**Kick-off: foldable camera quadcopter drone**

A consumer brand wants a camera quadcopter that hobby flyers can carry in a daypack. We build it under contract, under the brand's name, at 60,000 a year.

**Carrying.** Folded, with propellers on, it must fit a bag pocket of 200 × 130 × 110 mm. Take-off mass is at most 650 g. Owners will pick it up by one opened arm, and that must do no harm.

**Flying.** The box will state 7.6 V, 58 W in hover and 26 minutes of flight. Full thrust must reach at least 1.8 times take-off weight. The craft holds its position outdoors, and indoors over a patterned floor. Control and live video reach 1 km in open country. It must be visible from the side at dusk.

**Filming.** The picture stays level while the craft rolls 30° either way, and steady through 20° of heading error either way. The view tilts from 15° up to straight down in flight.

**Obstacles.** It must notice a wall 15 m away, anywhere within 50° to either side of straight ahead.

**Handling.** The battery is changed by hand, without tools, and charges from the brand's micro USB B cable at 5 V. Recordings go to a micro SD card (15 × 11 × 1 mm) that the owner can reach without tools.

**Environment and rules.** Dry weather, 0 to 40 °C. The battery must pass the UN 38.3 transport tests, and the radios the rules of the countries of sale.

**Maker.** We are a general consumer-product manufacturer with a toolroom, moulding, machining, presswork, 3D printing and electronics assembly. Suppliers cover castings, forgings, extrusions, sintered parts, springs, rubber, motors, batteries and standard hardware.

The designer's answer:

## What the brief asks of the rotors

I plan on 550 g, so each rotor lifts 1.35 N in hover and 2.4 N at 1.8 times the weight. Ideal hover power falls as the disc grows, so the largest disc that still folds into the pocket decides the layout.

With a 181 mm disc (0.0257 m²), ideal power is 1.35^1.5 / √(2 × 1.2 × 0.0257) = 6.3 W per rotor, or 25 W in all. At 55 % blade and 70 % drive efficiency that becomes 65 W. Electronics add about 5 W. I therefore expect 70 W, not 58 W.

## Getting 181 mm discs into the pocket

| Choice | Option | Result at the brief's limits |
|---|---|---|
| Arms | All on one level | Hinges are 96 mm apart, so even an arm with the side to itself stops at 96 − 9 − 11.8 = 75 mm. Its disc is then about 130 mm and ideal hover power 35 W. Rejected |
| | **Front arms above rear arms** | Arms of 109.5 and 102 mm pass each other; 25 W |
| Propellers | Rigid, 181 mm | Folded length 115.5 + 181 = 297 mm against 200 mm. Rejected |
| | **Hinged blades** | Blades lie along the arms; 173 mm |
| Obstacle sensing | Five fixed laser modules, 25° apart | 41 g, with 6.5 m between beams at 15 m. Rejected |
| | **One module on a turning head** | Sweeps 120° in 0.3 s; adds height |

Two arm levels lead to three shells. The front hinge pins stand between main body and top shell, the rear pins between belly cover and main body. The main body's deck also separates the battery tunnel from the electronics. The front arms open first, because their landing legs stand in the rear arms' way.

Open, the rear rotors stand 213 mm apart. The disc can hardly grow further: a rear blade tip passes the body's rear hinge lug by about 2.4 mm.

## An arm meant to stay open and be lifted by

Each hinge has two face cams pressed together by a spring. The cam rises 2 mm in 25°, or 4.6 mm per radian. With 43 N at the stop this gives 43 × 0.0046 = 0.2 N·m before friction. The motor's peak reaction is 0.032 N·m, so the arm stays open. It reaches a moulded shoulder before the cam bottoms, so the spring still presses it there. I estimate 4 N at the motor to fold it, to be tested.

The pin's collar and a clip shut spring and cams into the arm. The unit is fitted complete, and no shell carries the spring force.

Lifting 650 g by one arm gives at most 6.4 N × 109.5 mm = 0.70 N·m. Across the pin's two seats, 21 mm apart, that is 33 N. At the clip groove, 2.3 mm in diameter, bending is 33 × 2 / 1.2 = 55 MPa. Even tripled by the notch, that is 165 MPa, and hardened 420 steel yields above 1,000 MPa. The arm turns on a reamed bush 15.5 mm long. A cone on the knuckle makes its roof 3.8 mm thick there.

## Motors and blades

Hover needs 6.3 / 0.55 / 733 rad/s = 0.016 N·m at 7,000 rpm. An 1806 outrunner gives 0.025 N·m rated and 0.032 N·m peak, so it drives the rotor directly. Thrust of 1.8 times the weight takes 0.028 N·m, which is above the rating and so for bursts only. Twice the weight, near 10,000 rpm, uses all of the peak.

At that speed a 2.1 g blade pulls 0.0021 × 0.041 × 1,047² = 94 N. Its steel pin is therefore held at both ends, in the hub and in its cap.

## Keeping the picture level

Three direct-drive motors turn the camera in yaw, roll and pitch. Each gives 5 mN·m rated; 24 g carried 5 mm off an axis needs 1.2 mN·m. Hollow shafts pass the wires. Four silicone dampers carry the whole group.

The craft leans its nose down to fly forward and up to brake. In normal flight the controller limits this to 10°, so a view from 15° up to straight down needs a camera that turns 25° up and 100° down. The pitch stops stand at 27° and 102°, and the controller keeps 2° short of them; stops at 22° and 92° would leave only 10° up or 80° down. Turned fully down, the camera passes the screw heads behind it by 1.5 mm. The finger that stops the pitch is 1.6 mm thick, which leaves 0.75 mm of wall between its slot and the nearest screwdriver hole; a 2 mm finger would leave 0.55 mm.

The pitch axis is only 14.5 mm above the ground and the lens face 15.5 mm from it. Looking straight down would touch the ground, so the controller levels the camera before landing.

## The turning laser head

The head's lead runs down through its neck, so the servo stands beside the axis and drives it through two 20-tooth gears, 1:1. At the servo's peak of 0.05 N·m, the teeth carry 10 N. The plain plastic journal has 0.2 mm of axial float over an 8.6 mm collar, so the head can rock about 1.3°.

The beam leans with the craft. With the nose 10° down it sinks 15 × tan 10° = 2.6 m on its way to a wall 15 m off, and in lower flight it would meet the ground first. Near the ground the controller therefore allows less lean in normal flight, about 2.5° at a height of 1 m with the head's rock counted, which makes low flight slower. With the nose up, the beam can pass over a low wall.

## Battery and wiring

Two 3,400 mAh cells in series give 7.6 V and 25.8 Wh. The pack slides out at the tail once a moulded catch is pressed. A rail in the belly stops it at the mouth if it is upside down. Foam gives the cells room to swell, and the pack's board carries fuse, protection and charger.

Four motors at 6 A draw 24 A. The cells allow 34 A and the fuse 30 A; 16 AWG leads carry the current. Motor and lamp leads cross each hinge 5 to 6 mm from its axis, where the swing moves them little. The control and video antennas stand upright in the front legs, away from the boards.

## Materials and processes at 60,000 a year

| Pieces | Material | Process | What it asks of the shape |
|---|---|---|---|
| Three shells | PC-ABS | Injection moulding | 1.6 mm walls, 0.7° draft; slides for inlay recesses and card slot |
| Arms, hubs, caps, blades, fixed cams, yaw arm | PA6-GF30 | Injection moulding | Arms open underneath; bushes reamed |
| Arm covers, turret cradle, light guide | PC | Injection moulding | Covers show the lamps |
| Gimbal plate, bracket, yoke and its caps | PC-ABS | Injection moulding | Slides for the yoke's housings |
| Camera, turret housings, inlays, servo clamp, button | ABS | Injection moulding | 1.2 mm walls on most |
| Battery case, cell liner | PC-ABS V0 | Injection moulding | Case halves welded |
| Sliding cams, turret gear; pinion | Acetal; PA6 | Injection moulding | Unlike plastics run together |
| Hinge pins | Stainless steel 420 | Headed, turned, hardened, ground | One collar, one groove |
| Hinge springs | Spring steel | Coiled | Closed ends |
| Pitch motor plate | Aluminium 5052 | Stamped | Flat |
| Heat sink | Aluminium 6063 | Extruded, sawn | Constant section |
| Dampers; pads, lead clamps | Silicone; foam, rubber | Moulded; die-cut | Pull-in tails; flat outlines |

Motors, servo, laser, camera, radio modules, cells, bearings, clips and screws are bought. The boards are FR4.

## Building and opening it

1. Fit motor, lamp and hinge into each arm.
2. Fit the rear arms to the belly cover and screw it to the main body.
3. Add speed controller, video module and front arms. Solder the leads from above, then fit the flight board.
4. Screw on the damper bracket and hang the gimbal from it.
5. Close the top shell with its turret, then fit the front propellers.
6. Slide in the battery.

With the pack out, a driver reaches the top shell's screws from below. A propeller comes off with two screws. Changing an arm means unsoldering its leads. The gimbal's side caps are glued.

## Verdict against the brief

| Target | Verdict |
|---|---|
| Folded 200 × 130 × 110 mm | Met: 173 × 115 × 95 mm, over blades and turret |
| 650 g | Met on the estimate of 550 g; to be weighed |
| 7.6 V | Met |
| 58 W in hover | Missed: about 70 W |
| 26 minutes | Missed: 25.8 Wh / 70 W is 22 minutes, about 20 with a landing reserve |
| Thrust 1.8 × weight | To be tested, and not shown by the torque: with the centre of mass forward, the front motors need 0.030 of their 0.032 N·m, on an assumed blade efficiency. If thrust falls short, they need larger motors |
| Level and steady picture | Roll ±35° and yaw ±25° met, for 30° and 20° asked. Tilt met with the nose up to 10° down or up: the view still reaches 25 − 10 = 15° up and 100 − 10 = 90° down. In a strong wind or an emergency stop the nose may lean further, and the view then falls short by as much; the largest lean must be worked out and the pitch stops widened to suit. Steadiness to be tested |
| Wall at 15 m, ±50° | Angle met, ±60°; the module is rated for 20 m, to be tested in sunlight. Missed where the beam leans off the wall: over a low wall with the nose up, and near the ground when strong wind forces more lean. The head needs a tilt drive that levels the beam |
| 1 km radio, position hold, visibility at dusk | To be tested; a satellite receiver, a downward flow camera and lamps in all four arms are fitted. On open arms their windows face ahead and astern, so lamps or windows that face sideways must be added |
| Lifting by one arm | Pin passes by calculation; the shells' bosses and stops, and the hinge's hold with the craft on edge, to be tested. On edge, the weight turns the hinge with up to 6.4 N × 58 mm = 0.37 N·m against 0.2 N·m before friction, so the arm can fold: it needs a steeper cam or a lock |
| Battery change, cable, card | Met: about 7 N on the catch frees the pack, its tail has a micro USB B socket, and the card socket's mouth of 11.2 × 1.1 mm takes the 11 × 1 mm card; the left front arm must be open to reach the card |
| UN 38.3, radio rules, 0 to 40 °C | To be tested |

The flight time is the main shortfall. With the landing reserve, a pack for 26 minutes needs about 30 % more energy, and its mass would raise the hover power again. I keep the small pack and report the gap before the shells' moulds are cut and the box is printed, with a question to the buyer: may the box state 70 W and 20 minutes, or is a heavier pack wanted, which needs a larger body, draws still more in hover and brings the motors still nearer their peak at 1.8 times the weight?

The tight rear tip clearance I can't accept untested, since a blade that strikes the lug can break and bring the craft down on someone. The blades must clear the lug with all play and flex at 10,000 rpm; if a test run shows less, they must be shortened, which costs hover power.

Two more points stay open: the head's rock, which calls for less float in its journal, and a centre of mass estimated 7 mm ahead of the rotors' middle, which loads the front motors more. Heavy parts must move aft.

Open points, not yet in the model that follows:

- Rear blade clearance: holds up release.
- Arm hold, side lamps, beam levelling, tilt travel, journal float and centre of mass: hold up release.
- Pack size: waits for the buyer's answer, and holds up release and the box.

design.py (build123d, millimetres) builds the pieces and their assembly, and ends with product, the parts list, where each made piece names the folder of its shop programs. Its other words: bodies: what moves as one, the first standing still; joins: how the copies of a body hold; joints: a tree, each at 0 in the pose drawn; stops: copies that meet at the end of a range; couples: gears, screws, belts and cables; followers: pushed along until they touch; springs: their two ends; cables: drawn only; order: each copy with the way it comes from, and how far; show: about six seconds of the product at work; limbs: a latch, tab or flap that bends as part of its piece; yearly: how many are made in a year; spec: the ratings, loads, sizes and flows of such a product; drives: what moves each axis; tools: tool points with their payload; balances: it walks, flies, swims or balances. Part 1 of 4:

FILE: design.py
"""Folding camera quadcopter with a three-axis gimbal and a laser obstacle turret. It stands folded, nose toward -x, its left side toward -y."""

import math
from functools import cache

from build123d import *


DRAFT = 0.7  # degrees, on all walls along a pull
SLOPE = math.tan(math.radians(DRAFT))
SHUT_OFF = 3  # degrees, on edges along which a mould's halves shut on each other
SHUT_SLOPE = math.tan(math.radians(SHUT_OFF))
WALL = 1.6  # shells, at the root of a wall
THIN = 1.2  # gimbal, turret and battery mouldings
WALL_R, THIN_R, RIB_R = 0.8, 0.6, 0.4  # inside corners between the walls of shells and of thin mouldings, and at the roots of ribs and bosses
SIDES = (-1, 1)  # left, right
CUT = Mode.SUBTRACT
PILOT = {2: 1.6, 1.7: 1.35, 1.4: 1.1}  # cored holes for thread-forming screws
SEAT, LEAD_IN = 0.05, 0.4  # by which a cored hole is larger than a ground pin, pilot or bearing; the chamfer of a seat or spigot
CLEAR = {2: 2.2, 1.7: 1.9, 1.6: 1.8, 1.4: 1.6}

# Body; outlines are the corners (x, y, radius) of one half
BELLY_Z, FLOOR_Z, BELLY_SEAM = 3.6, 5.1, 20.6
DECK_Z, DECK_TOP, NOSE_SEAM, BAND_Z, CREASE_Z, SHOULDER_Z = 35.5, 37, 41, 52.5, 57.5, 71.5
WAIST, TUB_HALF, TAIL_X = 23.7, 21.9, 86
SEAM_WALL = WALL - (BELLY_SEAM - FLOOR_Z) * SLOPE
NOSE = [(-77.4, 0, 150), (-76.2, 29.4, 14)]
HULL = [*NOSE, (-17, 42.4, 20), (11, WAIST, 22), (TAIL_X, WAIST, 11)]
SHOULDER = [(-54.5, 0, 30), (-51.5, 16.4, 2), (-21, 25.3, 4), (7.3, 16.4, 28), (70, 15, 5)]
PANEL = [(-62.9, 0, 100), (-62, 22.2, 6), (-19, 32.6, 8), (8, 16.8, 25), (74, 15.5, 9)]
BEVEL_H, BEVEL_IN = 2.4, 0.5  # a narrow band under the crease
GROOVE_W, GROOVE_DEEP = 0.7, 0.5  # the seam round the top panel
CROWN = [(-80, 60.5, 260), (-60, 66, 200), (-40, 69.2, 100), (-20, 70.7, 90), (0, 70.6, 90), (20, 69.9, 90), (40, 68.8, 90), (60, 67.1, 90), (80, 63.8, 90), (100, 56, 90)]  # x, height, cross radius
CHEEK_LEAN = 12
CHEEK = [(-72, DECK_Z), (-71.3, 28.9), (-69.4, 22.3), (-66, 16.9), (-62.8, 13.7), (-59.3, 12.3)]  # front edge, (x, z)
CHEEK_TOE = [(-57, 6.6), (-55.2, 7.4), (-53.2, 22)]
SKIRT_Z = 31.5
WEB = [(-51.3, DECK_Z), (-54.9, FLOOR_Z)]  # back of the web that ties a cheek to the side wall
INLAY = [(-69, 34.8), (-68.8, 30.4), (-66, 22), (-61.5, 16.8), (-57.2, 17.5), (-54.6, 24), (-52.8, 34.8)]
INLAY_T, INLAY_R, INLAY_PLAY, CHEEK_T = 1.0, 1, 0.25, 2.1
INLAY_GAP = 0.6  # the seam over an inlay has room for its gate's vestige
BAY_X, BAY_HALF = -42, 25.8  # the gimbal's bay: its back wall, and half its width between the cheeks
TUB = [(-54.2, 25.1, 0), (-28, TUB_HALF, 20), (85.5, TUB_HALF, 9.5)]

# Arms
FRONT_HINGE, REAR_HINGE = (-34, 30), (62, 31.6)
FRONT_MOTOR, REAR_MOTOR = (109.5, -6), (102, -4.9)  # from the hinge: along the arm, and inward
FRONT_PINS, REAR_PINS = ([(x, s * y) for s in SIDES] for x, y in (FRONT_HINGE, REAR_HINGE))
FRONT_SWING, REAR_SWING = 118, 130
KNUCKLE_R, KNUCKLE_H, ARM_LIFT, ARM_WALL = 9, 14, 1.2, 1.4
CONE_H, CONE_FOOT, CONE_TOP = 2, 12.8, 6  # a cone on the knuckle, inside the shell's edge, carries the arm's bending into the hinge pin
BUSH_TOP = KNUCKLE_H + CONE_H
POD_R = 11.8
FRONT_BEAM = [(0, -8.8, 0), (17, -10.8, 20), (84, -11, 0), (84.9, -11.9, 0), (104, -14.8, 0), (104, 3.4, 0), (20, 4, 30), (0, 8.8, 0)]
REAR_BEAM = [(0, -8.8, 0), (84.4, -11.8, 0), (85.2, -11, 0), (96, -10, 0), (96, 3, 0), (16, 4.6, 30), (0, 8.8, 0)]
FRONT_POD_TOP, REAR_POD_TOP, POD_FLOOR = 14.4, 3.3, 1.6  # above the knuckle's underside
REAR_DROP = 2.7  # degrees by which a rear arm falls toward its motor
FRONT_LAMP, REAR_LAMP = (27, 76), (20, 65)  # lamp windows along the arms
LAMP_H, COVER_T = 4, 1.1
LAMP_SIZE, LAMP_PITCH, LAMP_Y, LAMP_Z, LAMP_T = (58, 7), 52, -3, 2.9, 0.8  # the lamp board, held by the cover's screws
LAMP_X = {True: 51, False: 44}
LEG_TOP = [(108.8, -16, 0.6), (116.6, -14.6, 2.2), (116.6, -4.3, 1.5), (108.8, -4.3, 0.6)]
LEG_END = [(110, -13, 0.6), (115.6, -12.6, 1.6), (115.6, -4.9, 1.4), (110, -4.9, 0.6)]
LEG_AT, LEG_BORE = (112.8, -8.9), 30  # the leg is hollow, and holds an antenna
PAD_T = 1
FOOT_AT, FOOT_D = (108.8, -10.6), 5  # under a rear pod
MOTOR_AT, POD_TOP, SWING = {True: FRONT_MOTOR, False: REAR_MOTOR}, {True: FRONT_POD_TOP, False: REAR_POD_TOP}, {True: FRONT_SWING, False: REAR_SWING}

# Hinge detent: the pin's collar and a clip shut the spring and two face cams into the knuckle, so that no shell bears the spring's 43 to 65 N.
# An open arm is held with 0.2 N m without friction, folds with about 4 N at its pod, and rocks by 0.2 degrees. Heights are from the floor under the hinge
PIN_BORE, PIN_D, PIN_FOOT, PIN_TOP, PIN_BOSS = 3, 2.97, -2.6, 21.5, 6.4  # a ground pin in a reamed bush
COLLAR_D, COLLAR_T, COLLAR_Z = 5.2, 0.8, ARM_LIFT + BUSH_TOP
PIN_CLIP, PIN_CLIP_Z, GROOVE_PLAY = (2.3, 6, 0.6), 0.05, 0.05  # DIN 6799: groove, outside, thickness
BUSH_D, BUSH_Z, KNUCKLE_ROOF = 5.2, 1.7, 1.8
CAM_IN, CAM_OUT, CAM_BASE, CAM_RISE = 4, 6.1, 1.5, 2
CAM_TIP, CAM_FLANK, CAM_CLIMB = 30, 25, 20  # degrees: a lobe's flat tip, a flank, and the part of it that the arm climbs from either stop
CAM_LIFT = CAM_RISE * CAM_CLIMB / CAM_FLANK
CAM_Z = CAM_BASE + 2 * CAM_RISE - CAM_LIFT  # the underside of the sliding cam
CAM_D, CAM_T, SLEEVE_L, KEY_R, KEY_W = 14.8, 1.8, 3.9, 6.3, 1.7
PEG_D, PEG_L, PEG_R, PEG_FLOAT = 2, 1.4, 4.8, 0.4  # two pegs keep the fixed cam from turning; the pin centres it, so they stand in radial slots
SPRING_D, SPRING_WIRE, SPRING_COILS, SPRING_FREE = 7.6, 1, 2.5, 10.7
SPRING_L = ARM_LIFT + KNUCKLE_H - KNUCKLE_ROOF - CAM_Z - CAM_T
PIN_RIBS = {True: [(FRONT_SWING, 10), (180, 9)], False: [(180 - REAR_SWING, 8), (0, 8), (-50, 12.4)]}  # on the upper bosses, clear of the leads' sweep: angle, length
PIN_RIB_T = {True: 1, False: 0.9}
WIRE_R, WIRE_ANGLE, WIRE_SLOT = 5.5, 50, (3.2, 5.4)

# 1806 outrunner and propeller
BELL_D, BELL_H, BASE_H, MOTOR_GAP = 23, 9, 2.6, 0.4
MOTOR_PCD, MOTOR_ANGLES = 12, (45, 135, 225, 315)  # M2, three of them used
HUB_SCREWS, HUB_FLANGE, HUB_FOOT, ROOT_H, CAP_T, HUB_PLAY = 12, 1, 2.8, 4.4, 2.5, 0.15
PIVOT_R, BAR_W, ROOT_D, BLADE_PIN, BLADE_L = 8.5, 7, 6.6, 2, 82
BLADE = [(2, 2.2, -2.2, 8, 3), (5, 2.9, -3, 13, 2.6), (8.5, 4.1, -5.6, 17, 2.2), (12.5, 5.2, -11.4, 17.5, 1.9), (18, 5.9, -14.6, 17, 1.8), (28, 6.2, -14.4, 15.5, 1.7), (40, 6, -12.2, 13.5, 1.5),
         (54, 5.3, -9.2, 12, 1.35), (67, 4.2, -6.2, 11, 1.2), (76, 3, -4, 10, 1.1), (80.5, 1.8, -2.4, 10, 1), (BLADE_L, 0.6, -1.2, 10, 0.9)]  # span, leading edge, trailing edge, pitch angle, thickness
BLADE_EDGE, CONING = 0.6, 2.2
FRONT_FOLD, REAR_FOLD = (11, 2.6), (6.4, -2)  # degrees by which the outer and the inner blade lie inward of the arm

# Gimbal
PITCH_X, LENS_Z, YAW_X, YAW_Z = -70, 14.5, -66.5, 36.3
BARREL_R, CAMERA_HALF, YOKE_HALF, YOKE_CAP = 9.4, 10.5, 21.3, 1.2
SNOUT_L, SNOUT_W, SNOUT_H = 15.5, 18, 15
GM_D, GM_H, GM_RIM, GM_PCD, GM_PILOT, GM_PILOT_H = 15, 7.8, 7.2, 8.5, 4.6, 0.8  # gimbal motor, with two M1.6 holes and a pilot in each face
BRIDGE_X, BRIDGE_T, TAIL_H, TAIL_SCREW = 12.3, 1.4, 5.2, 10.5  # behind the pitch axis
YAW_ARM_T, END_PLATE_T, END_PLATE_R, END_TAB_W, REGISTER, NOTCH_D = 1.3, 1, 8.3, 3.8, GM_PILOT + SEAT, 13
YAW_STOP, ROLL_STOP, PITCH_STOPS = 27, 37, (-102, 27)  # degrees; the controller keeps 2 short of each, and levels the camera to land
YAW_LUG, ROLL_LUG, PITCH_LUG, PITCH_LUG_ANGLE = (12, 2.6, 5), (9.15, 2.2, 4.7), (6.7, 1.6, 12), 127.5  # the stops' lugs: lever, diameter, length
LOOM_WIRE, LOOM_WAYS, LOOM_PITCH, LOOM_SOCKET, LOOM_WAY = 0.39, 22, 0.8, (5.5, 0), (10.6, 2.85)  # loose 32 AWG wires in a JST SUR plug, and their way through the yoke
LENS_D, DISC_T = 11.4, 1.35
TRUNNION_D, TRUNNION_L, TRUNNION_Y, BEARING, BEARING_Y = 3, 8, 7.2, (3, 7, 3), 11.6  # ISO 2338 pin in a 683 bearing
ROLL_X = PITCH_X + BRIDGE_X + BRIDGE_T
PLATE_Z, PLATE_T = YAW_Z + GM_H, 1.4
DAMPERS = [(x, s * 15) for x in (-67, -51) for s in SIDES]
DAMPER_NECK, DAMPER_STEM, DAMPER_TAIL, DAMPER_L = 3, 2.2, (1.5, 4), BAND_Z - PLATE_Z - PLATE_T
BRACKET_POSTS, BRACKET_T, BRACKET_WINDOW = [(-36, s * 8) for s in SIDES], PLATE_T, 11.5  # the window leaves the gimbal's plugs 2.6 mm to sway
DRIVER_X, DRIVER_Z, DRIVER_SIZE, DRIVER_HOLES = -59, PLATE_Z + PLATE_T + 2.6, (28, 22), [(-11, 0), (11, 0)]

# Turret
TURRET_X, TURRET_FOOT, TURRET_TOP, STEP_TOP = -12, 67.5, 75, 78
TURRET_BASE = [(-32, -15.4, 15), (11, -15.4, 8), (11, 15.4, 8), (-32, 15.4, 15)]
TURRET_STEP = [(-25, -10.8, 10.5), (3, -10.8, 6), (3, 10.8, 6), (-25, 10.8, 10.5)]
HEAD_Z, CRADLE_H, HEAD_H, HEAD_L, HEAD_HALF = 79.3, 8.3, 15.8, 21, 11.1
HEAD_FRONT, FRAME_T, EAR = -10.8, 2, (2, 13.4)
WINDOWS = [(-3.6, 8.5, 11), (5.6, 7.4, 4.6)]  # y, z, diameter: receiver and laser
NECK_D, NECK_BORE, NECK_SEAT, NECK_FLAT = 6, 2.6, 5.4, 2.2  # the step down to the seat is the gear's shoulder
CLIP_GROOVE, CLIP_D, CLIP_T = 4, 9, 0.7  # DIN 6799, under the gear; its mouth looks the way of the neck's flat, and clears the gear's gate
MODULE, TEETH, GEAR_Z, GEAR_W = 0.5, 20, 71, 2.6
SERVO_X = TURRET_X + MODULE * TEETH + 0.05
CLIP_Z = GEAR_Z - CLIP_T
CLAMP_Z, CLAMP_BOSS, SERVO_EARS, SPLINE_D, SPLINE_TOP, PINION_WEB = 63.2, 1.4, (-5.8, 13.8), 3.9, 73.2, 1
TURRET_SCREWS = [(-20.8, s * 5.4) for s in SIDES] + [(-4, s * 9.3) for s in SIDES]

# Battery, 2 cells, 7.6 V 3400 mAh
PACK_X, PACK_HALF, PACK_Z, PACK_SEAM, PACK_TOP, PACK_CHAMFER = -16, 19.9, FLOOR_Z + 0.3, 20.6, 33.8, 1
CELL, TAB, TAB_Y = (80, 35, 10), (4.8, 6, 0.2), 11.5  # a cell, and each of its two flat tabs
CELL_X, PACK_BOARD_X = 35.6, 78.4
LEAD_WAY, LINER_T, FOAM_T, FOAM_FITTED = 3, 1, 3, 2  # the output leads run under the cells' liner; foam lies over the cells and ahead of them
LATCH_ROOT, LATCH_END, LATCH_W, LATCH_T, LATCH_SLOT, LATCH_TURN = 53, 74, 14, 1.8, 1.1, 5  # the last in degrees; about 7 N free the pack
BARB, BARB_X = 1.6, (65, 71.5, 73)  # it stands 1.3 into the belly's window
RAIL_Y, RAIL_X, RAIL_W, RAIL_H = -12.5, (46, 76), 1.4, 2.2  # a key on the belly's floor, which stops a pack that is upside down
SILL_Z = FLOOR_Z - 0.7  # the foot of the sill's lead-in
JAMB_X = 79.2  # the tunnel's side walls end here, in a blunt edge
GRIP_X, GRIP_HALF, PACK_PLAY = (77, 83.4), 10.6, 0.3  # the thumb's notch in the belly, up to the pack's pull rib
BUTTON_Y, USB_Y, PLUG_Z = 7, -6.5, PACK_SEAM - 4
LEVEL_Y, LEVEL_PITCH, LEVEL_WINDOW = 0.8, 2.2, (2, 8.4)  # four lamps beside the button show the charge
PACK_BOARD, PACK_BOARD_Z, TONGUE_H = (35, 25.6), 19.4, 0.5
BUTTON_X, BUTTON_PLAY = TAIL_X - 0.5 - THIN, 0.4  # the inside of the tail wall, and the free play of the button's flange behind it

# Boards and their bosses
BOARD_Z, FLIGHT_Z, GPS_Z = 40, 50, 57
ESC_X, ESC_SIZE, ESC_HOLES = 8, (48, 40), [(x, s * 9) for x in (-21, 21) for s in SIDES]
FLIGHT_X, FLIGHT_SIZE, FLIGHT_HOLES = 54, (43, 40), [(x, s * 14) for x in (-18.5, 18.5) for s in SIDES]
VIDEO_X, VIDEO_SIZE, VIDEO_HOLES = 54, (28, 32), [(-11, 13), (11, -13)]
CARD_X, CARD_Y, CARD_W, CARD_H, CARD_SCOOP = 46, -21.8, 12, 1.8, (14, 7.5)  # the mouth of the push-push socket for a micro SD card, 11 x 15 x 1
GPS_X, GPS_HOLES = 33, [(-13.5, 0), (13.5, 0)]
FLOW_X, FLOW_HOLES = -32, [(0, s * 7.5) for s in SIDES]
TOWERS = [(x, s * y) for x, y in ((-26, 12), (79.5, 8)) for s in SIDES]  # screws of the top shell
TOWER_TOP = 51
FRONT_WELLS = [(-35.5, s * 16.5) for s in SIDES]  # screws of the belly
WELL_D, WELL_BORE = 6.8, 4.4
SPIGOT_D, SPIGOT_L, SPIGOT_PLAY, SPIGOT_FLOAT = 4.2, 1.2, 0.1, 0.4  # each screw boss of the shells enters the top of its tower or well; the float takes up shrinkage
SHELL_CLEAR = 2.4  # ISO 273 medium, for the shells' screws
WELL_SEAT = BELLY_SEAM - SPIGOT_L - 1.5
STOP_D, STOP_LEVER = 4, 8


def polar(r, angle):
    return r * math.cos(math.radians(angle)), r * math.sin(math.radians(angle))


def both(half):
    """A whole outline from the corners of one half."""
    return [*half, *((x, -y, r) for x, y, r in reversed(half) if y)]


def flip(corners, hand=-1):
    return [(x, y * hand, *rest) for x, y, *rest in corners]


def oblong(x0, x1, y0, y1, r=0.0):
    return [(x0, y0, r), (x1, y0, r), (x1, y1, r), (x0, y1, r)]


def rim(corners, z=0.0, by=0.0):
    """The outline through corners (x, y, radius) at height z, moved inward by `by`."""
    if sum(a[0] * b[1] - a[1] * b[0] for a, b in zip(corners, corners[1:] + corners[:1])) < 0:
        corners = corners[::-1]
    points, bends = [Vector(x, y, z) for x, y, _ in corners], []
    for k, point in enumerate(points):
        a, b = (point - points[k - 1]).normalized(), (points[(k + 1) % len(points)] - point).normalized()
        turn = math.atan2(a.cross(b).Z, a.dot(b))
        inward = Vector(-a.Y - b.Y, a.X + b.X).normalized()
        point += inward * (by / math.cos(turn / 2))
        r = corners[k][2] and max(corners[k][2] - math.copysign(1, turn) * by, 0.2)
        run, rise = r * math.tan(abs(turn) / 2), math.copysign(r / math.cos(turn / 2) - r, turn)
        bends.append((point - a * run, point + inward * rise, point + b * run) if r else (point,))
    edges = []
    for bend, following in zip(bends, bends[1:] + bends[:1]):
        edges += [Edge.make_three_point_arc(*bend)] if len(bend) > 1 else []
        edges.append(Edge.make_line(bend[-1], following[0]))
    return Wire(edges)


def prism(corners, z0, z1, draft=DRAFT, by=0.0, on=Plane.XY):
    """The outline at z0, drawn to z1; its walls lean in by the draft."""
    if not draft:
        return on * Solid.extrude(Face(rim(corners, z0, by)), (0, 0, z1 - z0))
    return on * Solid.make_loft([rim(corners, z0, by), rim(corners, z1, by + abs(z1 - z0) * math.tan(math.radians(draft)))], ruled=True)


def post(d, z0, z1, draft=DRAFT, at=(0, 0), on=Plane.XY):
    """A boss or a cored hole, d across at z0, that narrows toward z1."""
    foot, h = Plane((*at, z0), x_dir=(1, 0, 0), z_dir=(0, 0, z1 - z0)), abs(z1 - z0)
    return on * (Solid.make_cone(d / 2, d / 2 - h * math.tan(math.radians(draft)), h, foot) if draft else Solid.make_cylinder(d / 2, h, foot))


def posts(d, z0, z1, places, draft=DRAFT, on=Plane.XY):
    return [post(d, z0, z1, draft, at, on) for at in places]


def pilots(screw, mouth, floor, places, on=Plane.XY):
    """Cored holes for thread-forming screws, drafted about their nominal size."""
    return posts(PILOT[screw] + abs(floor - mouth) * SLOPE, mouth, floor, places, on=on)


def block(x0, x1, y0, y1, z0, z1, r=0.0, draft=0.0):
    return prism(oblong(x0, x1, y0, y1, r), z0, z1, draft)


def across(profile, y0, y1):
    """A side profile, a wire or points (x, z), drawn from y0 to y1."""
    wire = profile if isinstance(profile, Wire) else Wire.make_polygon([(x, 0, z) for x, z in profile])
    return Solid.extrude(Face(wire), (0, y1 - y0, 0)).moved(Location((0, y0, 0)))


def stretch(x0, x1):
    """All that lies between two stations along x."""
    return block(x0, x1, -60, 60, -60, 100)


def turned(profile, on=Plane.XY):
    """A body of revolution from points (radius, height)."""
    return on * Solid.revolve(Face(Wire.make_polygon([(r, 0, z) for r, z in profile])), 360, Axis.Z)


def seats(d, mouth, floor, places=((0, 0),), on=Plane.XY):
    """Plain holes with a lead-in at the mouth."""
    step = math.copysign(LEAD_IN, floor - mouth)
    return [on * turned([(0, mouth), (d / 2 + LEAD_IN, mouth), (d / 2, mouth + step), (d / 2, floor), (0, floor)]).translate((x, y, 0)) for x, y in places]


def spigots(d, root, tip, places=((0, 0),)):
    """Plain pegs with a lead-in at the tip."""
    step = math.copysign(LEAD_IN, root - tip)
    return [turned([(0, root), (d / 2, root), (d / 2, tip + step), (d / 2 - LEAD_IN, tip), (0, tip)]).translate((x, y, 0)) for x, y in places]


def slot_seat(d, travel, mouth, floor, at, toward, lead_in=0.0):
    """A seat d wide at `at`, and longer by `travel` on the line toward another place."""
    angle = math.degrees(math.atan2(toward[1] - at[1], toward[0] - at[0]))
    levels = [(mouth, lead_in), (mouth + math.copysign(lead_in, floor - mouth), 0)] if lead_in else [(mouth, 0)]
    ends = lambda z, r: [Edge.make_three_point_arc((s * travel / 2, -s * r, z), (s * (travel / 2 + r), 0, z), (s * travel / 2, s * r, z)) for s in SIDES]
    outline = lambda a, b: Wire([a, Edge.make_line(a @ 1, b @ 0), b, Edge.make_line(b @ 1, a @ 0)])
    return Location(at, angle) * Solid.make_loft([outline(*ends(z, d / 2 + by)) for z, by in (*levels, (floor, 0))], ruled=True)


def spigot_seats(mouth, floor, datum, far, others):
    """A round seat locates a shell, a slot that points at it keeps the shell from turning, and the other seats are open."""
    d = SPIGOT_D + SPIGOT_PLAY
    return [post(d, mouth, floor, 0, datum), slot_seat(d, SPIGOT_FLOAT, mouth, floor, far, datum), *posts(d + SPIGOT_FLOAT, mouth, floor, others, 0)]


def edges_at(shape, z):
    return shape.edges().filter_by(lambda edge: all(abs((edge @ t).Z - z) < 0.01 for t in (0, 0.5, 1)))


def rounded(room, z, r=WALL_R):
    """A room with its edges at height z rounded: cut out of a moulding, it leaves a radius between floor and walls."""
    return room.fillet(r, edges_at(room, z))


def rooted(solid, z, r=RIB_R):
    """A wall, rib or boss that stands or hangs at height z, with a radius round its root."""
    box = solid.bounding_box()
    floor = block(box.min.X - 3, box.max.X + 3, box.min.Y - 3, box.max.Y + 3, z, z + math.copysign(1, z - box.center().Z))
    joined = solid + floor
    return joined.fillet(r, [edge for edge in edges_at(joined, z) if solid.distance_to(edge @ 0.5) < 0.01]) - floor


def rounded_at(solid, places, r=WALL_R):
    """The solid with its upright edges rounded that stand nearest to some places (x, y)."""
    upright = [edge for edge in solid.edges() if abs((edge % 0.5).Z) > 0.9]
    return solid.fillet(r, [min(upright, key=lambda edge: math.dist(place, tuple(edge @ 0.5)[:2])) for place in places])


def mirrored(places):
    return flip(places) + places


def shifted(places, dx, dy=0.0):
    return [(x + dx, y + dy) for x, y in places]


ALONG_X = Plane((0, 0, 0), x_dir=(0, 1, 0), z_dir=(1, 0, 0))  # outlines in (y, z), heights along x
ALONG_Y = Plane((0, 0, 0), x_dir=(1, 0, 0), z_dir=(0, -1, 0))  # outlines in (x, z), heights toward the left


def arm_place(front, side, swing=0.0):
    """Where an arm's knuckle stands, folded or swung out."""
    x, y = FRONT_HINGE if front else REAR_HINGE
    return Location((x, side * y, (DECK_TOP if front else FLOOR_Z) + ARM_LIFT), (0, 0, side * swing if front else 180 - side * swing))


def arm_hand(front, side):
    """1 where an arm's outer face looks toward its own -y."""
    return -side if front else side


def opened(front, x, y):
    """Where a point of an arm on the right side lies once the arm is swung out."""
    point = (arm_place(front, 1, SWING[front]) * Location((x, y * arm_hand(front, 1), 0))).position
    return point.X, point.Y


def beam_face(beam, x):
    """The y of a beam's outer face near its root."""
    (x0, y0, _), (x1, y1, _) = beam[:2]
    return y0 + (y1 - y0) * (x - x0) / (x1 - x0)


def hull_half(x):
    (x0, y0, _), (x1, y1, _) = HULL[1:3]
    return y0 + (y1 - y0) * (x - x0) / (x1 - x0)


# The front wall of an arm's pocket, and a buttress on the well of each rear belly screw, are the shoulders that stop the open arms.
STOP_OUT, STOP_IN = (opened(True, x, beam_face(FRONT_BEAM, x)) for x in (11.7, 3.4))
POCKET_X = STOP_OUT[0]
POCKET_BACK = FRONT_HINGE[1] - KNUCKLE_R - 0.6
BAY = [*NOSE, (POCKET_X, hull_half(POCKET_X), 0), (*STOP_IN, 0), (STOP_IN[0], POCKET_BACK, 4), (-24, POCKET_BACK, 8), (-8, WAIST, 10), HULL[-1]]
REAR_WELL = opened(False, 4, beam_face(REAR_BEAM, 4) - WELL_D / 2 - 0.2)
REAR_STOP = opened(False, STOP_LEVER, beam_face(REAR_BEAM, STOP_LEVER) - STOP_D / 2 + 0.03)
REAR_WELLS = flip([REAR_WELL]) + [REAR_WELL]
LUG = oblong(REAR_HINGE[0] - KNUCKLE_R, REAR_HINGE[0] + KNUCKLE_R, 10, REAR_HINGE[1] + KNUCKLE_R)
LUG = [(x, y, 8.6 if y > 20 else 0) for x, y, _ in LUG]
HAUNCH = oblong(REAR_HINGE[0] + KNUCKLE_R - 1, REAR_WELL[0] + 1.4, TUB_HALF - 0.8, REAR_WELL[1] + 1)  # ties a well to the lug and the wall


# ---------------------------------------------------------------- body


@cache
def crown(drop=0.0):
    """All that lies under the curved top of the body, lowered by drop."""
    sections = []
    for x, top, r in CROWN:
        edge = top - drop - r + math.sqrt(r * r - 46 ** 2)
        sections.append(Wire([Edge.make_three_point_arc((x, -46, edge), (x, 0, top - drop), (x, 46, edge)), *Wire.make_polygon([(x, 46, edge), (x, 46, 20), (x, -46, 20), (x, -46, edge)], close=False).edges()]))
    return Solid.make_loft(sections)


@cache
def canopy(depth=0.0, sink=0.0):
    """The top shell as a solid: wall, shoulder and crown, `depth` under its skin and lowered by `sink`."""
    low = NOSE_SEAM - (2 if depth else 0)
    walls = ((low, 0, 0), (CREASE_Z - BEVEL_H, 0.1, 0), (CREASE_Z, 0.45, BEVEL_IN))
    sections = [*(rim(both(HULL), z - drop * depth - sink, (z - DECK_Z) * SLOPE + by + depth) for z, drop, by in walls), rim(both(SHOULDER), SHOULDER_Z - 0.45 * depth - sink, depth)]
    return (Solid.make_loft(sections, ruled=True) & crown(depth + sink)).solid()


def band_edge(z, gap=0.0):
    """A point (x, z) of the top shell's edge ahead of an arm's pocket, or `gap` behind it."""
    return POCKET_X - 0.1 + gap - (BAND_Z - z) * SHUT_SLOPE, z  # it leans by the shut-off angle


def under_band():
    """What the top shell leaves open behind the nose, for the arms' pockets and the bay's walls."""
    return across([band_edge(30), band_edge(BAND_Z), (100, BAND_Z), (100, 30)], -60, 60)


def lobe(tip):
    """One hill of a face cam, on z = 0 about +x, with a flat tip of so many degrees: its flanks are helical."""
    steps = []
    for k in range(-1, 5):
        half = tip / 2 + CAM_FLANK * (1 - k / 4)
        steps.append(Wire.make_polygon([(*polar(r, a * half), CAM_RISE * k / 4) for r, a in ((1, -1), (9, -1), (9, 0), (9, 1), (1, 1), (1, 0))]))
    return Solid.make_loft(steps)


def fixed_cam_place(front, side):
    """Its hills lie halfway through the arm's swing."""
    return arm_place(front, side, SWING[front] / 2) * Location((0, 0, -ARM_LIFT))


def peg_places(front):
    return [(fixed_cam_place(front, side) * Location((s * PEG_R, 0, 0))).position.to_tuple()[:2] for side in SIDES for s in SIDES]


def hinge_floor(front):
    """The places of two hinge pins, and the height of the floor under them."""
    return (FRONT_PINS, DECK_TOP) if front else (REAR_PINS, FLOOR_Z)


def lower_pin_bosses(front):
    pins, floor = hinge_floor(front)
    return posts(PIN_BOSS, floor - 1, floor + PIN_FOOT, pins, 10)


def lower_pin_seats(front):
    """The hole for each hinge pin's foot, and the slots for the pegs of its fixed cam."""
    pins, floor = hinge_floor(front)
    slots = [slot_seat(PEG_D + SEAT, PEG_FLOAT, floor, floor - 2, peg, pins[k // 2], LEAD_IN) for k, peg in enumerate(peg_places(front))]
    return seats(PIN_BORE, floor, floor + PIN_FOOT, pins) + slots


def upper_pin_bosses(front, top):
    """The boss over each hinge pin's collar, and the ribs that tie it to the walls round it."""
    pins, floor = hinge_floor(front)
    low = floor + COLLAR_Z + COLLAR_T + 0.05
    ribs = [Location(pin, side * angle) * block(PIN_BOSS / 2 - 0.6, length, -PIN_RIB_T[front] / 2, PIN_RIB_T[front] / 2, low + 0.5, top, draft=-0.5) for pin, side in zip(pins, SIDES) for angle, length in PIN_RIBS[front]]
    return posts(PIN_BOSS, low, top, pins, -DRAFT) + ribs


def upper_pin_seats(front, top):
    """The seat of each hinge pin's upper end; over it the boss is cored out."""
    pins, floor = hinge_floor(front)
    return seats(PIN_BORE, floor + COLLAR_Z + COLLAR_T + 0.05, floor + PIN_TOP + 0.3, pins) + posts(PIN_BORE - 0.2, floor + PIN_TOP, top, pins)


def cheek_profile():
    """The side view of a cheek, its toe, and the skirt under the arm's pocket."""
    flat = lambda points: [(x, 0, z) for x, z in points]
    return Wire([Edge.make_spline(flat(CHEEK)), *Wire.make_polygon(flat([CHEEK[-1], *CHEEK_TOE]), close=False).edges(),
                 Edge.make_spline(flat([CHEEK_TOE[-1], (-51.2, 28.3), (-45.5, SKIRT_Z)]), tangents=[(0.14, 0, 1), (1, 0, 0)]),
                 *Wire.make_polygon(flat([(-45.5, SKIRT_Z), (2, SKIRT_Z), (12, DECK_Z + 1), (CHEEK[0][0], DECK_Z + 1), CHEEK[0]]), close=False).edges()])


@cache
def chin(depth=0.0, top=DECK_Z):
    """The leaning skin of the cheeks, `depth` inside."""
    return prism(both(HULL), top, 4, CHEEK_LEAN, depth - (top - DECK_Z) * math.tan(math.radians(CHEEK_LEAN)))


def before_web(by=0.0):
    (x0, z0), (x1, z1) = WEB
    return across([(-90, z0 + 3), (x0 + (x0 - x1) * 3 / (z0 - z1) - by, z0 + 3), (x1 - (x0 - x1) * 3 / (z0 - z1) - by, z1 - 3), (-90, z1 - 3)], -50, 50)


def shield(side, play=0.0, gap=0.0):
    """The outline of a cheek's inlay, drawn outward; it stands back by `play` all round, and by `gap` at the top."""
    points = [(x - play * math.copysign(1, x + 61), 0, min(z - play * math.copysign(1, z - 26), INLAY[0][1] - gap)) for x, z in INLAY]
    outline = Face(Wire([Edge.make_spline(points), Edge.make_line(points[-1], points[0])]))
    return across(outline.fillet_2d(INLAY_R - play, outline.vertices()).outer_wire(), side * 24.4, side * 55)


def tub_inside(x):
    """The half width inside the tub's seam, where its walls flare toward the nose."""
    (x0, y0, _), (x1, y1, _) = TUB[:2]
    return y0 + (y1 - y0) * (x - x0) / (x1 - x0) - SEAM_WALL


def tunnel():
    """The room inside the tub at its seam: it guides the battery."""
    return both([(BAY_X + WALL, tub_inside(BAY_X + WALL), 1.5), (TUB[1][0], TUB_HALF - SEAM_WALL, 0), (TUB[2][0] - SEAM_WALL, TUB_HALF - SEAM_WALL, TUB[2][2] - SEAM_WALL)])


def gimbal_bay():
    """The room in which the gimbal swings, at the tub's seam."""
    return both([(-62, tub_inside(-56), 0), (-56, tub_inside(-56), 0), (BAY_X, tub_inside(BAY_X), 1.5)])


def between_cheeks():
    """The room between the cheeks, whose front edges are relieved for the gimbal's swing."""
    relief = prism(both([(-73.5, 19, 0), (-71.5, BAY_HALF, 0), (-45, BAY_HALF, 0)]), DECK_TOP + 0.2, 4, DRAFT, -0.2)
    room = ((chin(CHEEK_T, DECK_TOP + 0.2) + relief) & before_web(WALL)).solid()
    return rounded_at(room, mirrored([(WEB[0][0], hull_half(WEB[0][0]))]))


def card_slot():
    """In the left wall, ahead of the rear arm's lug and behind the folded front arm."""
    middle, (w, h) = BOARD_Z - CARD_H / 2, CARD_SCOOP
    slot = oblong(CARD_X - CARD_W / 2, CARD_X + CARD_W / 2, BOARD_Z - CARD_H, BOARD_Z + 1, 0.6)
    scoop = oblong(CARD_X - w / 2, CARD_X + w / 2, middle - 0.4 * h, middle + 0.6 * h, 2.5)
    return ALONG_Y * Solid.make_loft([rim(slot, -CARD_Y - 0.3), rim(slot, 0.7 - CARD_Y, -0.02), rim(scoop, WAIST + 0.1), rim(scoop, 55, -0.4)], ruled=True)


def pack_mouth(z0, z1, draft):
    """The opening at the tail, through which the pack slides."""
    return block(76, 90, -PACK_HALF - PACK_PLAY, PACK_HALF + PACK_PLAY, z0, z1, draft=draft)


def jamb_relief(z0, z1):
    """It takes the thin ends off the side walls, where the mouth cuts the tail's round corners."""
    return block(JAMB_X, 90, -TUB_HALF - 1, TUB_HALF + 1, z0, z1, draft=DRAFT)


def mouth_chamfer(edge, back, by):
    """The lead-in of the mouth's sill or lintel, from its edge to the height where it meets the tail's face."""
    return pack_mouth(edge, back, 0.5) - prism(both(TUB), back, edge, 50, by)


def make_top_shell():
    gps = shifted(GPS_HOLES, GPS_X)
    with BuildPart() as shell:
        add(canopy())
        room = canopy(WALL)
        add(room.fillet(WALL_R, edges_at(room, CREASE_Z - 0.45 * WALL) + room.faces().sort_by(Axis.Z)[-1].edges()), mode=CUT)  # rounded inside the crease and the shoulder
        add(under_band(), mode=CUT)
        seam = prism(both(PANEL), 59, 75, 0) - prism(both(PANEL), 58, 76, 0, GROOVE_W)
        add(seam - canopy(0, GROOVE_DEEP), mode=CUT)
        # bosses for the hinge pins, the shell's screws and the satellite receiver
        bosses = upper_pin_bosses(True, 72) + posts(SPIGOT_D, TOWER_TOP + SPIGOT_L, 72, TOWERS, -DRAFT) + posts(4.2, GPS_Z + 1, 72, gps, -DRAFT)
        add([boss & canopy(WALL / 2) for boss in bosses] + spigots(SPIGOT_D, TOWER_TOP + SPIGOT_L, TOWER_TOP, TOWERS))
        add(upper_pin_seats(True, 61) + pilots(2, TOWER_TOP, 59, TOWERS) + pilots(2, GPS_Z + 1, 65, gps), mode=CUT)
        # window and screw holes under the turret
        add(block(TURRET_X - 5, SERVO_X + 5.5, -5.4, 5.4, 66, 73, 3), mode=CUT)
        add(posts(CLEAR[1.7], 66, 73, TURRET_SCREWS, 0), mode=CUT)
    return shell.part


def make_main_body():
    boards = shifted(ESC_HOLES, ESC_X) + shifted(VIDEO_HOLES, VIDEO_X)
    flight = shifted(FLIGHT_HOLES, FLIGHT_X)
    wells, lintel = FRONT_WELLS + REAR_WELLS, PACK_TOP + PACK_PLAY
    lean = (DECK_TOP - DECK_Z) * SLOPE
    with BuildPart() as body:
        # cheeks and the skirts under the front pockets
        add(chin() & across(cheek_profile(), -50, 50))
        add(rounded((prism(both(HULL), 20, DECK_Z, by=2.6) - before_web(-0.2)).solid(), DECK_Z), mode=CUT)
        # the upper half of the battery tunnel, with the rear arms' lugs
        tub = prism(both(TUB), DECK_Z, BELLY_SEAM)
        lugged = tub + [prism(flip(outline, s), DECK_Z, BELLY_SEAM) for s in SIDES for outline in (LUG, HAUNCH)]
        add([rounded_at(lugged.solid(), mirrored([(LUG[0][0], TUB_HALF), (HAUNCH[1][0], TUB_HALF)])), *posts(WELL_D - 1, DECK_Z, BELLY_SEAM, REAR_WELLS)])
        add(rooted(tub, DECK_Z, WALL_R) & stretch(-90, REAR_HINGE[0]))
        pocket = [(x, y, THIN + THIN_R) for x, y, _ in HAUNCH]
        add([prism(flip(pocket, s), BELLY_SEAM, DECK_Z - 1.5, by=THIN) - post(4.2, BELLY_SEAM - 1, 40, -DRAFT, at) for s, at in zip(SIDES, REAR_WELLS)], mode=CUT)
        add([rounded(room, DECK_Z) for room in (prism(tunnel(), BELLY_SEAM, DECK_Z), *(prism(flip(LUG, s), BELLY_SEAM, DECK_Z, by=WALL - 0.2) for s in SIDES))], mode=CUT)
        add([pack_mouth(BELLY_SEAM, lintel, DRAFT), jamb_relief(BELLY_SEAM, lintel), mouth_chamfer(lintel - 0.1, lintel + 0.7, 0)], mode=CUT)
        # deck, and the walls of the electronics bay
        bay, room = prism(both(BAY), DECK_TOP, BAND_Z, by=lean), prism(both(BAY), DECK_TOP, BAND_Z, -DRAFT, WALL + lean)
        add([prism(both(HULL), DECK_Z, DECK_TOP), *(prism(flip(LUG, s), DECK_Z, DECK_TOP - 0.2, 20, 0.4) for s in SIDES), bay])
        add(rooted(bay, DECK_TOP, WALL_R) & stretch(STOP_IN[0] + 0.5, HULL[3][0]))
        add([rounded(room, DECK_TOP), room & stretch(-90, BAY_X + 0.5)], mode=CUT)
        add(across([(-90, NOSE_SEAM), band_edge(NOSE_SEAM, 0.4), band_edge(60, 0.4), (-90, 60)], -50, 50) - prism(both(HULL), NOSE_SEAM, 60, by=WALL + 0.3), mode=CUT)
        # the gimbal's bay is open from top to bottom
        add([between_cheeks(), prism(gimbal_bay(), 4, DECK_TOP, DRAFT, -0.2)], mode=CUT)
        add([shield(s) - chin(INLAY_T) for s in SIDES], mode=CUT)
        # bosses of the hinge pins
        add(lower_pin_bosses(True) + upper_pin_bosses(False, DECK_Z))
        add(lower_pin_seats(True) + upper_pin_seats(False, DECK_Z), mode=CUT)
        # screw towers and bosses
        bosses = posts(WELL_D + 0.3, DECK_TOP, TOWER_TOP + SPIGOT_L, TOWERS) + posts(4.6, DECK_TOP, BAND_Z, BRACKET_POSTS) + posts(4.4, DECK_TOP, BOARD_Z, boards) + posts(4.6, DECK_TOP, FLIGHT_Z, flight)
        add([rooted(boss, DECK_TOP) for boss in bosses] + [rooted(boss, DECK_Z) for boss in posts(5, DECK_Z, BELLY_SEAM, FRONT_WELLS)])
        add(spigots(SPIGOT_D, BELLY_SEAM, BELLY_SEAM - SPIGOT_L, wells))
        add([block(PACK_X - 6.4, PACK_X - 2, s * 6.3, s * 8, DECK_Z, PLUG_Z + 5.1, draft=DRAFT) for s in SIDES])  # they hold the battery plug down
        add([block(PACK_X, 84.2, s * 10.6, s * 11.8, DECK_Z, lintel, draft=DRAFT) for s in SIDES])  # they guide the pack from above, from the lintel on
        add(posts(WELL_BORE + 0.2, DECK_Z, TOWER_TOP - 1.5, TOWERS) + posts(SHELL_CLEAR, 45, TOWER_TOP, TOWERS, 0) + spigot_seats(TOWER_TOP + SPIGOT_L, TOWER_TOP, TOWERS[0], TOWERS[2], TOWERS[1::2]), mode=CUT)
        add(pilots(2, BAND_Z, 45, BRACKET_POSTS) + pilots(2, BOARD_Z, DECK_Z, boards) + pilots(2, FLIGHT_Z, 43, flight) + pilots(2, BELLY_SEAM - SPIGOT_L, 27.5, wells), mode=CUT)
        # ways for the battery's, the flow camera's and the rear arms' leads, and air outlets at the tail
        add([block(-35, -21, -5, 5, DECK_Z, DECK_TOP, 2), *(block(54.6, 64, s * 17.6, s * 22, DECK_Z - WALL_R, DECK_TOP + WALL_R, 1.2) for s in SIDES)], mode=CUT)
        add([block(83.2, 88, y - 0.9, y + 0.9, BAND_Z, 44, draft=1) for y in (-3.2, 0, 3.2)], mode=CUT)
        add(card_slot(), mode=CUT)
    return body.part


def make_belly():
    wells = FRONT_WELLS + REAR_WELLS
    flow = shifted(FLOW_HOLES, FLOW_X)
    with BuildPart() as belly:
        tub = prism(both(TUB), FLOOR_Z, BELLY_SEAM)
        webs = [block(x - 1.4, x + 0.4, math.copysign(TUB_HALF - 0.8, y), y, FLOOR_Z, BELLY_SEAM, draft=DRAFT) for x, y in REAR_WELLS]  # they tie the rear wells to the walls
        add([rounded_at((tub + webs).solid(), mirrored([(REAR_WELL[0] + dx, TUB_HALF) for dx in (-1.4, 0.4)]), THIN_R), prism(both(TUB), FLOOR_Z, BELLY_Z, 20)])
        add(rooted(tub, FLOOR_Z, WALL_R) & stretch(LUG[0][0] + 0.5, REAR_WELL[0]))
        add(rounded(prism(tunnel(), BELLY_SEAM, FLOOR_Z), FLOOR_Z), mode=CUT)
        add([before_web(-0.3), prism(gimbal_bay(), BELLY_SEAM + 1, 2, 0.5)], mode=CUT)
        add([pack_mouth(BELLY_SEAM, FLOOR_Z, 0.5), jamb_relief(BELLY_SEAM, FLOOR_Z), mouth_chamfer(FLOOR_Z + 0.1, SILL_Z, (FLOOR_Z - SILL_Z) * math.tan(math.radians(20)))], mode=CUT)
        # lugs under the rear knuckles
        add([prism(flip(plate, s), FLOOR_Z, BELLY_Z, 20) for s in SIDES for plate in (LUG, HAUNCH)] + lower_pin_bosses(False))
        add(lower_pin_seats(False), mode=CUT)
        # screw wells, and the rear arms' stops
        add([post(STOP_D, FLOOR_Z, z, angle, at) for at in (*flip([REAR_STOP]), REAR_STOP) for z, angle in ((BELLY_SEAM - 3, DRAFT), (BELLY_Z, 10))])
        add([rooted(well, FLOOR_Z) for well in posts(WELL_D, FLOOR_Z, BELLY_SEAM, FRONT_WELLS)])
        add(posts(WELL_D, FLOOR_Z, BELLY_SEAM, REAR_WELLS) + posts(WELL_D, FLOOR_Z, BELLY_Z, REAR_WELLS, 10))
        add(posts(WELL_BORE + 0.1, BELLY_Z, WELL_SEAT, wells) + posts(SHELL_CLEAR, 15, BELLY_SEAM, wells, 0) + spigot_seats(BELLY_SEAM, BELLY_SEAM - SPIGOT_L, wells[2], wells[0], wells[1::2]), mode=CUT)
        # ramped runners and the key for the battery, the seat of its plug, bosses and window of the flow camera, vents
        add([across([(PACK_X, FLOOR_Z - 0.5), (PACK_X, PACK_Z), (76, PACK_Z), (82, FLOOR_Z - 0.1), (82, FLOOR_Z - 0.5)], s * 15, s * 16.5) for s in SIDES])
        add(rooted(block(*RAIL_X, RAIL_Y - RAIL_W / 2, RAIL_Y + RAIL_W / 2, FLOOR_Z, FLOOR_Z + RAIL_H, 0.6, 1), FLOOR_Z))
        add([rooted(boss, FLOOR_Z) for boss in (block(PACK_X - 8.2, PACK_X - 0.2, -10.3, 10.3, FLOOR_Z, BELLY_SEAM, 1, DRAFT), *posts(3.8, FLOOR_Z, FLOOR_Z + 5, flow))])
        add([rounded(block(PACK_X - 6.6, PACK_X - 1.8, -8, 8, BELLY_SEAM, FLOOR_Z, draft=0.5), FLOOR_Z), block(PACK_X - 9, PACK_X, -6.2, 6.2, BELLY_SEAM, PLUG_Z - 5, draft=0.5)], mode=CUT)
        add([post(7, BELLY_Z, FLOOR_Z, 15, (FLOW_X, 0)), *pilots(1.7, FLOOR_Z + 5, FLOOR_Z - 0.3, flow)], mode=CUT)
        add([block(x - 0.9, x + 0.9, -11, 11, BELLY_Z, FLOOR_Z, 0.8) for x in range(-6, 23, 4)], mode=CUT)
        add(block(BARB_X[0] - 5, BARB_X[2] + 0.15, -7.5, 7.5, BELLY_Z, FLOOR_Z, 2), mode=CUT)  # the battery's catch stands in this window
        # with the pack out, a driver reaches the top shell's screws through the thumb's notch and two holes
        add([block(GRIP_X[0], 90, -GRIP_HALF, GRIP_HALF, BELLY_Z, FLOOR_Z, 2), *posts(WELL_BORE, BELLY_Z, FLOOR_Z, TOWERS[:2], 0)], mode=CUT)
    return belly.part


def make_cheek_inlay(side):
    with BuildPart() as inlay:
        add(shield(side, INLAY_PLAY, INLAY_GAP) & chin())
        add(chin(INLAY_T), mode=CUT)
    return inlay.part


def make_left_inlay():
    return make_cheek_inlay(-1)


def make_right_inlay():
    return make_cheek_inlay(1)


# ---------------------------------------------------------------- arms


def arm_under(front, x):
    """The height of an arm's underside at x."""
    return 0 if front else -max(x - KNUCKLE_R, 0) * math.tan(math.radians(REAR_DROP))


def below_arm(front, lift=0.0):
    """All that lies under an arm's underside, raised by lift."""
    knee = [] if front else [(KNUCKLE_R, lift)]
    return across([(-40, lift), *knee, (150, arm_under(front, 150) + lift), (150, -70), (-40, -70)], -50, 50)


def over_beam(front, drop=0.0):
    """All that lies above an arm's back, lowered by drop: it is level at the knuckle, and falls with a rear arm."""
    end = KNUCKLE_H if front else KNUCKLE_H - 4.2
    knee = [] if front else [(12, KNUCKLE_H - drop)]
    return across([(-20, KNUCKLE_H - drop), *knee, (125, end - drop), (125, 30), (-20, 30)], -30, 30)


def arm_plan(front, z0, z1, by=0.0, draft=DRAFT):
    """Beam and pod, `by` inside their outline at the knuckle's underside."""
    pod_draft = draft if front else 2.5 * draft
    beam_by, pod_by = (by + z0 * math.tan(math.radians(angle)) for angle in (draft, pod_draft))
    return prism(FRONT_BEAM if front else REAR_BEAM, z0, z1, draft, beam_by), post(2 * (POD_R - pod_by), z0, z1, pod_draft, MOTOR_AT[front])


def lamp_screws(front):
    return [(LAMP_X[front] + s * LAMP_PITCH / 2, LAMP_Y) for s in SIDES]


def motor_screws(front):
    return shifted([polar(MOTOR_PCD / 2, angle) for angle in MOTOR_ANGLES[:3]], *MOTOR_AT[front])


def lamp_window(front, play=0.0, reach=14):
    ends = [(x - s * play, arm_under(front, x) + LAMP_H - play, s) for x, s in zip(FRONT_LAMP if front else REAR_LAMP, SIDES)]
    feet = [(x + s * (top + 8) * SHUT_SLOPE, -8) for x, top, s in ends]  # its ends lean by the shut-off angle
    return across([*feet, *((x, top) for x, top, _ in reversed(ends))], -reach, -6.8)


def leg_length():
    return DECK_TOP + ARM_LIFT - PAD_T


def pod_quarter(z0, z1, by, inside, draft):
    """The part of a front pod that stands over the leg."""
    return prism(oblong(LEG_TOP[0][0], 125, -22, LEG_TOP[2][1], 0.6), z0, z1, draft, by) & post(2 * (POD_R - inside), z0, z1, abs(draft), FRONT_MOTOR)


def leg_bore():
    x, y = LEG_AT
    bore = Solid.make_loft([rim(oblong(x - 2.3, x + 2.3, y - 4.2, y + 3, 1.5), ARM_WALL), rim(oblong(x - 1.6, x + 1.6, y - 2.8, y + 2.6, 1.2), -LEG_BORE)], ruled=True)
    return bore + pod_quarter(FRONT_POD_TOP - BASE_H, ARM_WALL, 1.1, ARM_WALL + 0.3, DRAFT)

def antenna_notch():
    return block(107.6, 111, -8.4, -6, FRONT_POD_TOP - BASE_H, 3, draft=SHUT_OFF)


def lead_notch(front):
    """The way of the motor's leads from its seat into the beam."""
    x, y = MOTOR_AT[front]
    return block(x - 15, x - 7.4, y - 2.5, y + 2.5, -7, POD_TOP[front] - BASE_H + (1.2 if front else BASE_H + 0.2), draft=DRAFT)


def lead_slot():
    """The way of the leads up through the knuckle's roof and its cone."""
    return Rotation(0, 0, WIRE_ANGLE) * block(WIRE_R - WIRE_SLOT[0] / 2, WIRE_R + WIRE_SLOT[0] / 2, -WIRE_SLOT[1] / 2, WIRE_SLOT[1] / 2, KNUCKLE_H - KNUCKLE_ROOF - 0.01, BUSH_TOP, 1.5, -DRAFT)


def cam_key(roof):
    """A rib in the knuckle, on which the cam slides; its end is pointed, to find the cam's notch."""
    sections = [rim(oblong(KEY_R + by, KNUCKLE_R - 0.8, -w / 2, w / 2), z) for z, w, by in ((roof, KEY_W + 0.18, -0.1), (1.6, KEY_W - 0.02, 0), (0.8, KEY_W - 0.8, LEAD_IN))]
    return Solid.make_loft(sections, ruled=True)


def handed(shape, hand):
    return shape if hand > 0 else shape.mirror(Plane.XZ)


@cache
def arm_shape(front):
    """An arm along +x from its hinge, open underneath; its outer face looks toward -y."""
    motor, pod_top = MOTOR_AT[front], POD_TOP[front]
    seat = pod_top - BASE_H
    roof, foot = KNUCKLE_H - KNUCKLE_ROOF, BUSH_Z - ARM_LIFT
    with BuildPart() as arm:
        beam, pod = arm_plan(front, -6, 16)
        add(beam - over_beam(front) - post(BELL_D + 1.2, pod_top, 20, -DRAFT, motor))
        add([pod - block(80, 130, -30, 30, pod_top, 30), post(2 * KNUCKLE_R, 0, KNUCKLE_H)])
        # a flute along the back
        flute = [(24, -8.4, 0.5), (84, -8.9, 0.5), (84, -5.6, 0.5), (24, -5.1, 0.5)]
        add(prism(flute, 16, 8, 1) & over_beam(front, 0.35), mode=CUT)
        # hollow underside, and the motor's seat
        channel, cup = arm_plan(front, -7, 16, ARM_WALL)
        end_wall = post(2 * POD_R - 0.4 if front else BELL_D + 1.2 + 2 * ARM_WALL, seat - POD_FLOOR, 20, -DRAFT, motor)
        channel = (channel - over_beam(front, ARM_WALL)).solid()
        eaves = [edge for edge in channel.edges() if edge.bounding_box().min.Z > 0 and abs((edge % 0.5).X) > 0.3]
        add(channel.fillet(ARM_WALL / 2, eaves) - end_wall, mode=CUT)
        if front:  # the wall is thicker where it meets the body's stop
            add(prism([(1, -8.2, 0), (18, -10, 0), (13, -8, 0), (1, -6.4, 0)], COVER_T + 0.1, KNUCKLE_H - 1, -DRAFT))
        cup = (cup - block(80, 130, -30, 30, seat - POD_FLOOR, 30)).solid()
        add([rounded(cup, seat - POD_FLOOR, ARM_WALL / 2), post(2 * (KNUCKLE_R - ARM_WALL), 0, roof), post(2 * (POD_R - ARM_WALL) - 0.2, pod_top + 1, seat, 2, motor)], mode=CUT)
        add(lead_notch(front), mode=CUT)
        add(posts(CLEAR[2], seat - 3, seat, motor_screws(front), 0) + [post(6, seat - 3, seat, 0, motor)], mode=CUT)
        # the pin's bush and its cone, the cam's keys, the leads' slot and the cover's bosses
        add(turned([(0, KNUCKLE_H), (CONE_FOOT / 2, KNUCKLE_H), (CONE_TOP / 2, BUSH_TOP), (0, BUSH_TOP)]))
        keys = [Rotation(0, 0, 90 * s) * cam_key(roof) for s in SIDES]
        add([post(2 * KNUCKLE_R - 2, roof, KNUCKLE_H - 1, 0), post(BUSH_D, foot, roof, -0.6), *keys, *(boss - over_beam(front, 0.7) for boss in posts(3.7, LAMP_Z + LAMP_T, 15, lamp_screws(front), -DRAFT))])
        add([*seats(PIN_BORE, BUSH_TOP, foot), lead_slot(), *pilots(1.7, LAMP_Z + LAMP_T, 9.6, lamp_screws(front))], mode=CUT)
        add([below_arm(front), lamp_window(front)], mode=CUT)
        if front:
            add(prism([(20, -14, 0), (24, -10.75, 0), (80, -10.9, 0), (82, -14, 0)], KNUCKLE_H - 1, 15, -50), mode=CUT)  # a bevel along the outer edge
            add([Solid.make_loft([rim(LEG_TOP), rim(LEG_END, -leg_length())], ruled=True), pod_quarter(0, seat - POD_FLOOR + 0.2, 0, ARM_WALL / 2, -DRAFT)])
            add([leg_bore(), antenna_notch()], mode=CUT)
        else:
            add(post(FOOT_D, PAD_T - FLOOR_Z - ARM_LIFT, seat - POD_FLOOR + 0.2, -2, FOOT_AT))
    return arm.part


@cache
def cover_shape(front):
    """The smoked cover that closes an arm from below and shows its lamps at the outer edge."""
    screws = lamp_screws(front)
    with BuildPart() as cover:
        add(arm_plan(front, -7, 3, ARM_WALL + 0.15, 0))
        add(below_arm(front, COVER_T), mode=Mode.INTERSECT)
        skin, inside = arm_plan(front, -6, 6)[0], arm_plan(front, -7, 7, ARM_WALL, -DRAFT)[0]
        add((lamp_window(front, 0.1) & skin) - (inside - below_arm(front, COVER_T)))
        add(posts(5.8, -6, LAMP_Z, screws))
        foot = prism(oblong(LEG_TOP[0][0], 125, -22, LEG_TOP[2][1]), -2, 3, 0, -0.2) if front else post(FOOT_D + 0.7, -8, 3, 0, FOOT_AT)
        add([below_arm(front), block(-5, KNUCKLE_R + 0.2, -12, 12, -2, 3), foot, *posts(3.8, -6, LAMP_Z - 1.1, screws), *posts(CLEAR[1.7], 0, 4, screws, 0)], mode=CUT)
        x, y = MOTOR_AT[front]
        add([block(x + dx - 0.9, x + dx + 0.9, y - 4.6, y + 5.4, -7, 3, 0.8) for dx in (-6.6, -3.4)], mode=CUT)  # air for the motor
    return cover.part


def make_left_front_arm():
    return handed(arm_shape(True), arm_hand(True, -1))


def make_right_front_arm():
    return handed(arm_shape(True), arm_hand(True, 1))


def make_left_rear_arm():
    return handed(arm_shape(False), arm_hand(False, -1))


def make_right_rear_arm():
    return handed(arm_shape(False), arm_hand(False, 1))


def make_left_front_cover():
    return handed(cover_shape(True), arm_hand(True, -1))


def make_right_front_cover():
    return handed(cover_shape(True), arm_hand(True, 1))


def make_left_rear_cover():
    return handed(cover_shape(False), arm_hand(False, -1))


def make_right_rear_cover():
    return handed(cover_shape(False), arm_hand(False, 1))


def make_hinge_cam():
    """Its sleeve slides on the arm's bush, and its notches on the knuckle's keys; two lobes hang under z = 0."""
    with BuildPart() as cam:
        add([(Rotation(180, 0, angle) * lobe(CAM_TIP)) & post(2 * CAM_OUT, 0, -CAM_RISE - 1, 0) for angle in (0, 180)])
        add([post(CAM_D, 0, CAM_T, 0), post(2 * CAM_IN - 0.5, 0, CAM_T - SLEEVE_L, 0)])
        add([Rotation(0, 0, 90 * s) * block(KEY_R - 0.15, 9, -KEY_W / 2 - 0.1, KEY_W / 2 + 0.1, -1, 3) for s in SIDES], mode=CUT)
        add([post(BUSH_D + 0.2, -3, 0, 0), post(BUSH_D + 0.2, 0, CAM_T - 0.3, 0), post(BUSH_D + 0.2, CAM_T - 0.3, CAM_T, -30)], mode=CUT)
    return cam.part


def fixed_cam(front):
    """It stands on the floor by two pegs, and the pin's clip slides into the channel under it. Its hills are as wide as the arm's swing asks."""
    with BuildPart() as cam:
        add([(Location((0, 0, CAM_BASE), angle) * lobe(SWING[front] - CAM_TIP - 2 * CAM_CLIMB)) & post(2 * CAM_OUT, CAM_BASE, 5, 0) for angle in (0, 180)])
        add(post(2 * CAM_IN, CAM_BASE, 5, 0), mode=CUT)
        add([post(2 * CAM_OUT, 0, CAM_BASE, 0), *spigots(PEG_D, 0, -PEG_L, [(s * PEG_R, 0) for s in SIDES])])
        add([block(-PIN_CLIP[1] / 2 - 0.2, PIN_CLIP[1] / 2 + 0.2, -9, 9, 0, PIN_CLIP_Z + PIN_CLIP[2]), post(PIN_BORE + SEAT, 0, CAM_BASE, 0)], mode=CUT)
    return cam.part


def make_front_fixed_cam():
    return fixed_cam(True)


def make_rear_fixed_cam():
    return fixed_cam(False)
